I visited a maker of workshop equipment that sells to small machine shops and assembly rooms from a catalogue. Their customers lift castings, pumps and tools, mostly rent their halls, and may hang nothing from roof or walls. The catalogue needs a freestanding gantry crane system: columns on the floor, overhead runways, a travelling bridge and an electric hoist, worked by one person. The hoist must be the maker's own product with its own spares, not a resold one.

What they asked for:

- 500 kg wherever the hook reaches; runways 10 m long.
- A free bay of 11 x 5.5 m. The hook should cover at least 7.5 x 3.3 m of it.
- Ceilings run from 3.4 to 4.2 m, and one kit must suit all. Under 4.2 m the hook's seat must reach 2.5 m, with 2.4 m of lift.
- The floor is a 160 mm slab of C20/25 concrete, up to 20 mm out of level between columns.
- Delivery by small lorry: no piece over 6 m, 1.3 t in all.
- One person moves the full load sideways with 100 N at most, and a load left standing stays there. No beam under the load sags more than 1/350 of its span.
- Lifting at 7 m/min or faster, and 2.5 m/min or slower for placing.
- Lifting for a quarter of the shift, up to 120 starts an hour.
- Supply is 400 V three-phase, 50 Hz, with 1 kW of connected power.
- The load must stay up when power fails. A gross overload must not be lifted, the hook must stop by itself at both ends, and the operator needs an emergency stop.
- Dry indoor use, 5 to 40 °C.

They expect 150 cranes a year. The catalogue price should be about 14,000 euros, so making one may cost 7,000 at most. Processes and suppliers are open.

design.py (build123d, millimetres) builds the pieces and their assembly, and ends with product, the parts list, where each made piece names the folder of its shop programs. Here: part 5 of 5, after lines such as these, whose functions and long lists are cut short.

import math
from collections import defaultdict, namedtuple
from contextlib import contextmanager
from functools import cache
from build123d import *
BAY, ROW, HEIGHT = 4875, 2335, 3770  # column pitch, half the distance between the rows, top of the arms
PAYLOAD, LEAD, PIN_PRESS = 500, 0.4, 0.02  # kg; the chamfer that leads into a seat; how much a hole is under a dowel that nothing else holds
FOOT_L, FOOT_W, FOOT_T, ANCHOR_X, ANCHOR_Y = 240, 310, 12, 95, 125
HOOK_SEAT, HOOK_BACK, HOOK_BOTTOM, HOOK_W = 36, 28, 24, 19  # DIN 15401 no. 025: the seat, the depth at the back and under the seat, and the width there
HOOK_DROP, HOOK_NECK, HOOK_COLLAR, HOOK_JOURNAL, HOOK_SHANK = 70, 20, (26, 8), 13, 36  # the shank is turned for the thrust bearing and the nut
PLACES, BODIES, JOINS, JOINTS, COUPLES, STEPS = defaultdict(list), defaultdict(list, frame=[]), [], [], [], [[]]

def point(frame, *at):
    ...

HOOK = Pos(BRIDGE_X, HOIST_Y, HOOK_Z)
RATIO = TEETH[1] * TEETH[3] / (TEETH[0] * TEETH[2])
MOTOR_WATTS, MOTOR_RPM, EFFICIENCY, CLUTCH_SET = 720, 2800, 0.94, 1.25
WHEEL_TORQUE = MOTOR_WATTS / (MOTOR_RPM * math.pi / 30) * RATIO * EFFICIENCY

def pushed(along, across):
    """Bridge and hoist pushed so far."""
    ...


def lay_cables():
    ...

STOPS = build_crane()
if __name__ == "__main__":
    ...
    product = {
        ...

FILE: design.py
        # The peak is where the clutch slips; the slow winding gives a quarter of this speed.
        "drives": [{"joint": "lift drive", "by": ["Stator-1", "Rotor-1"], "rated": round(WHEEL_TORQUE), "peak": round(CLUTCH_SET * WHEEL_TORQUE), "speed": round(6 * MOTOR_RPM / RATIO), "brake": True}],
        "tools": [{"on": "Hook-1", "at": point(HOOK, 0, 0, -HOOK_DROP - HOOK_SEAT / 2), "payload_kg": PAYLOAD}],
        "carries": [{"on": ["Hook-1"], "newtons": round(9.81 * PAYLOAD)}],
        # Supply: 400 V, three phases and earth, 3 A, fused 10 A in the isolator; flat 4 x 1.5 mm2 over both festoons to the main contactor.
        # Earth: one screw on the isolator's column for the frame, one on the control panel for hoist and chain, one on the motor's flange.
        # Control: 20 V from the 50 VA transformer, fused and rectified on the board to 24 V DC, 1.3 A; the fuse is time-lag, for the capacitor's inrush.
        # Coils: of the wide-range kind, as the supply rises when the main contactor alone is on it.
        # Guards: the phase relay's contact and the winding's thermostat lie in series with the emergency stop, on the board's guard plug; each drops all coils and sets the brake.
        # Speed sensor: six pulses a turn of the first gear, on the board's speed plug; over 130% of full speed, or under half the chosen speed for 0.3 s, the board drops all coils and sets the brake.
        # Motor: through the main contactor, the interlocked up or down contactor and the speed contactor, which changes the winding; 8 x 0.75 mm2 and earth, over a keyed plug in the body.
        # Brake: 0.8 A through the main contactor's make contact, then that of the up or the down contactor, so that it opens only with the motor fed; a suppressor lets its springs set it at once. The fan is on the rotor.
        # Limit switch: one break contact in each direction's coil lead, on the board's limit plug.
        # Pendant: 5 x 0.75 mm2 for up, down and their second steps, on the board's screw-terminal plug; the emergency stop drops all coils and the brake.
        "cables": lay_cables(),
        "order": STEPS[0],
        "stands": False,
        "mounted": [f"{piece}-{k + 1}" for piece in ("Base plate", "Anchor stud") for k in range(len(PLACES[piece]))],
        "show": [
            {"move": {**pushed(0, -1300), "lift drive": 5200}, "seconds": 1.5},
            {"move": {"lift drive": 1500, "hook swivel": 90}, "seconds": 1},
            {"move": {**pushed(2400, -200), "rear swivel": 3, "rear rock": 3, "hoist swing": -3}, "seconds": 1.2},
            {"move": {**pushed(4800, 900), "rear swivel": 0, "rear rock": 0, "hoist swing": 0}, "seconds": 1.2},
            {"move": {"lift drive": 5200}, "seconds": 1},
            {"move": {"lift drive": 0, "hook swivel": 0}, "seconds": 1},
        ],
        "spec": {"grams": 1150000, "size": [10000, 2 * ROW + FOOT_W, HEIGHT], "volts": 400, "watts": 1000},
    }
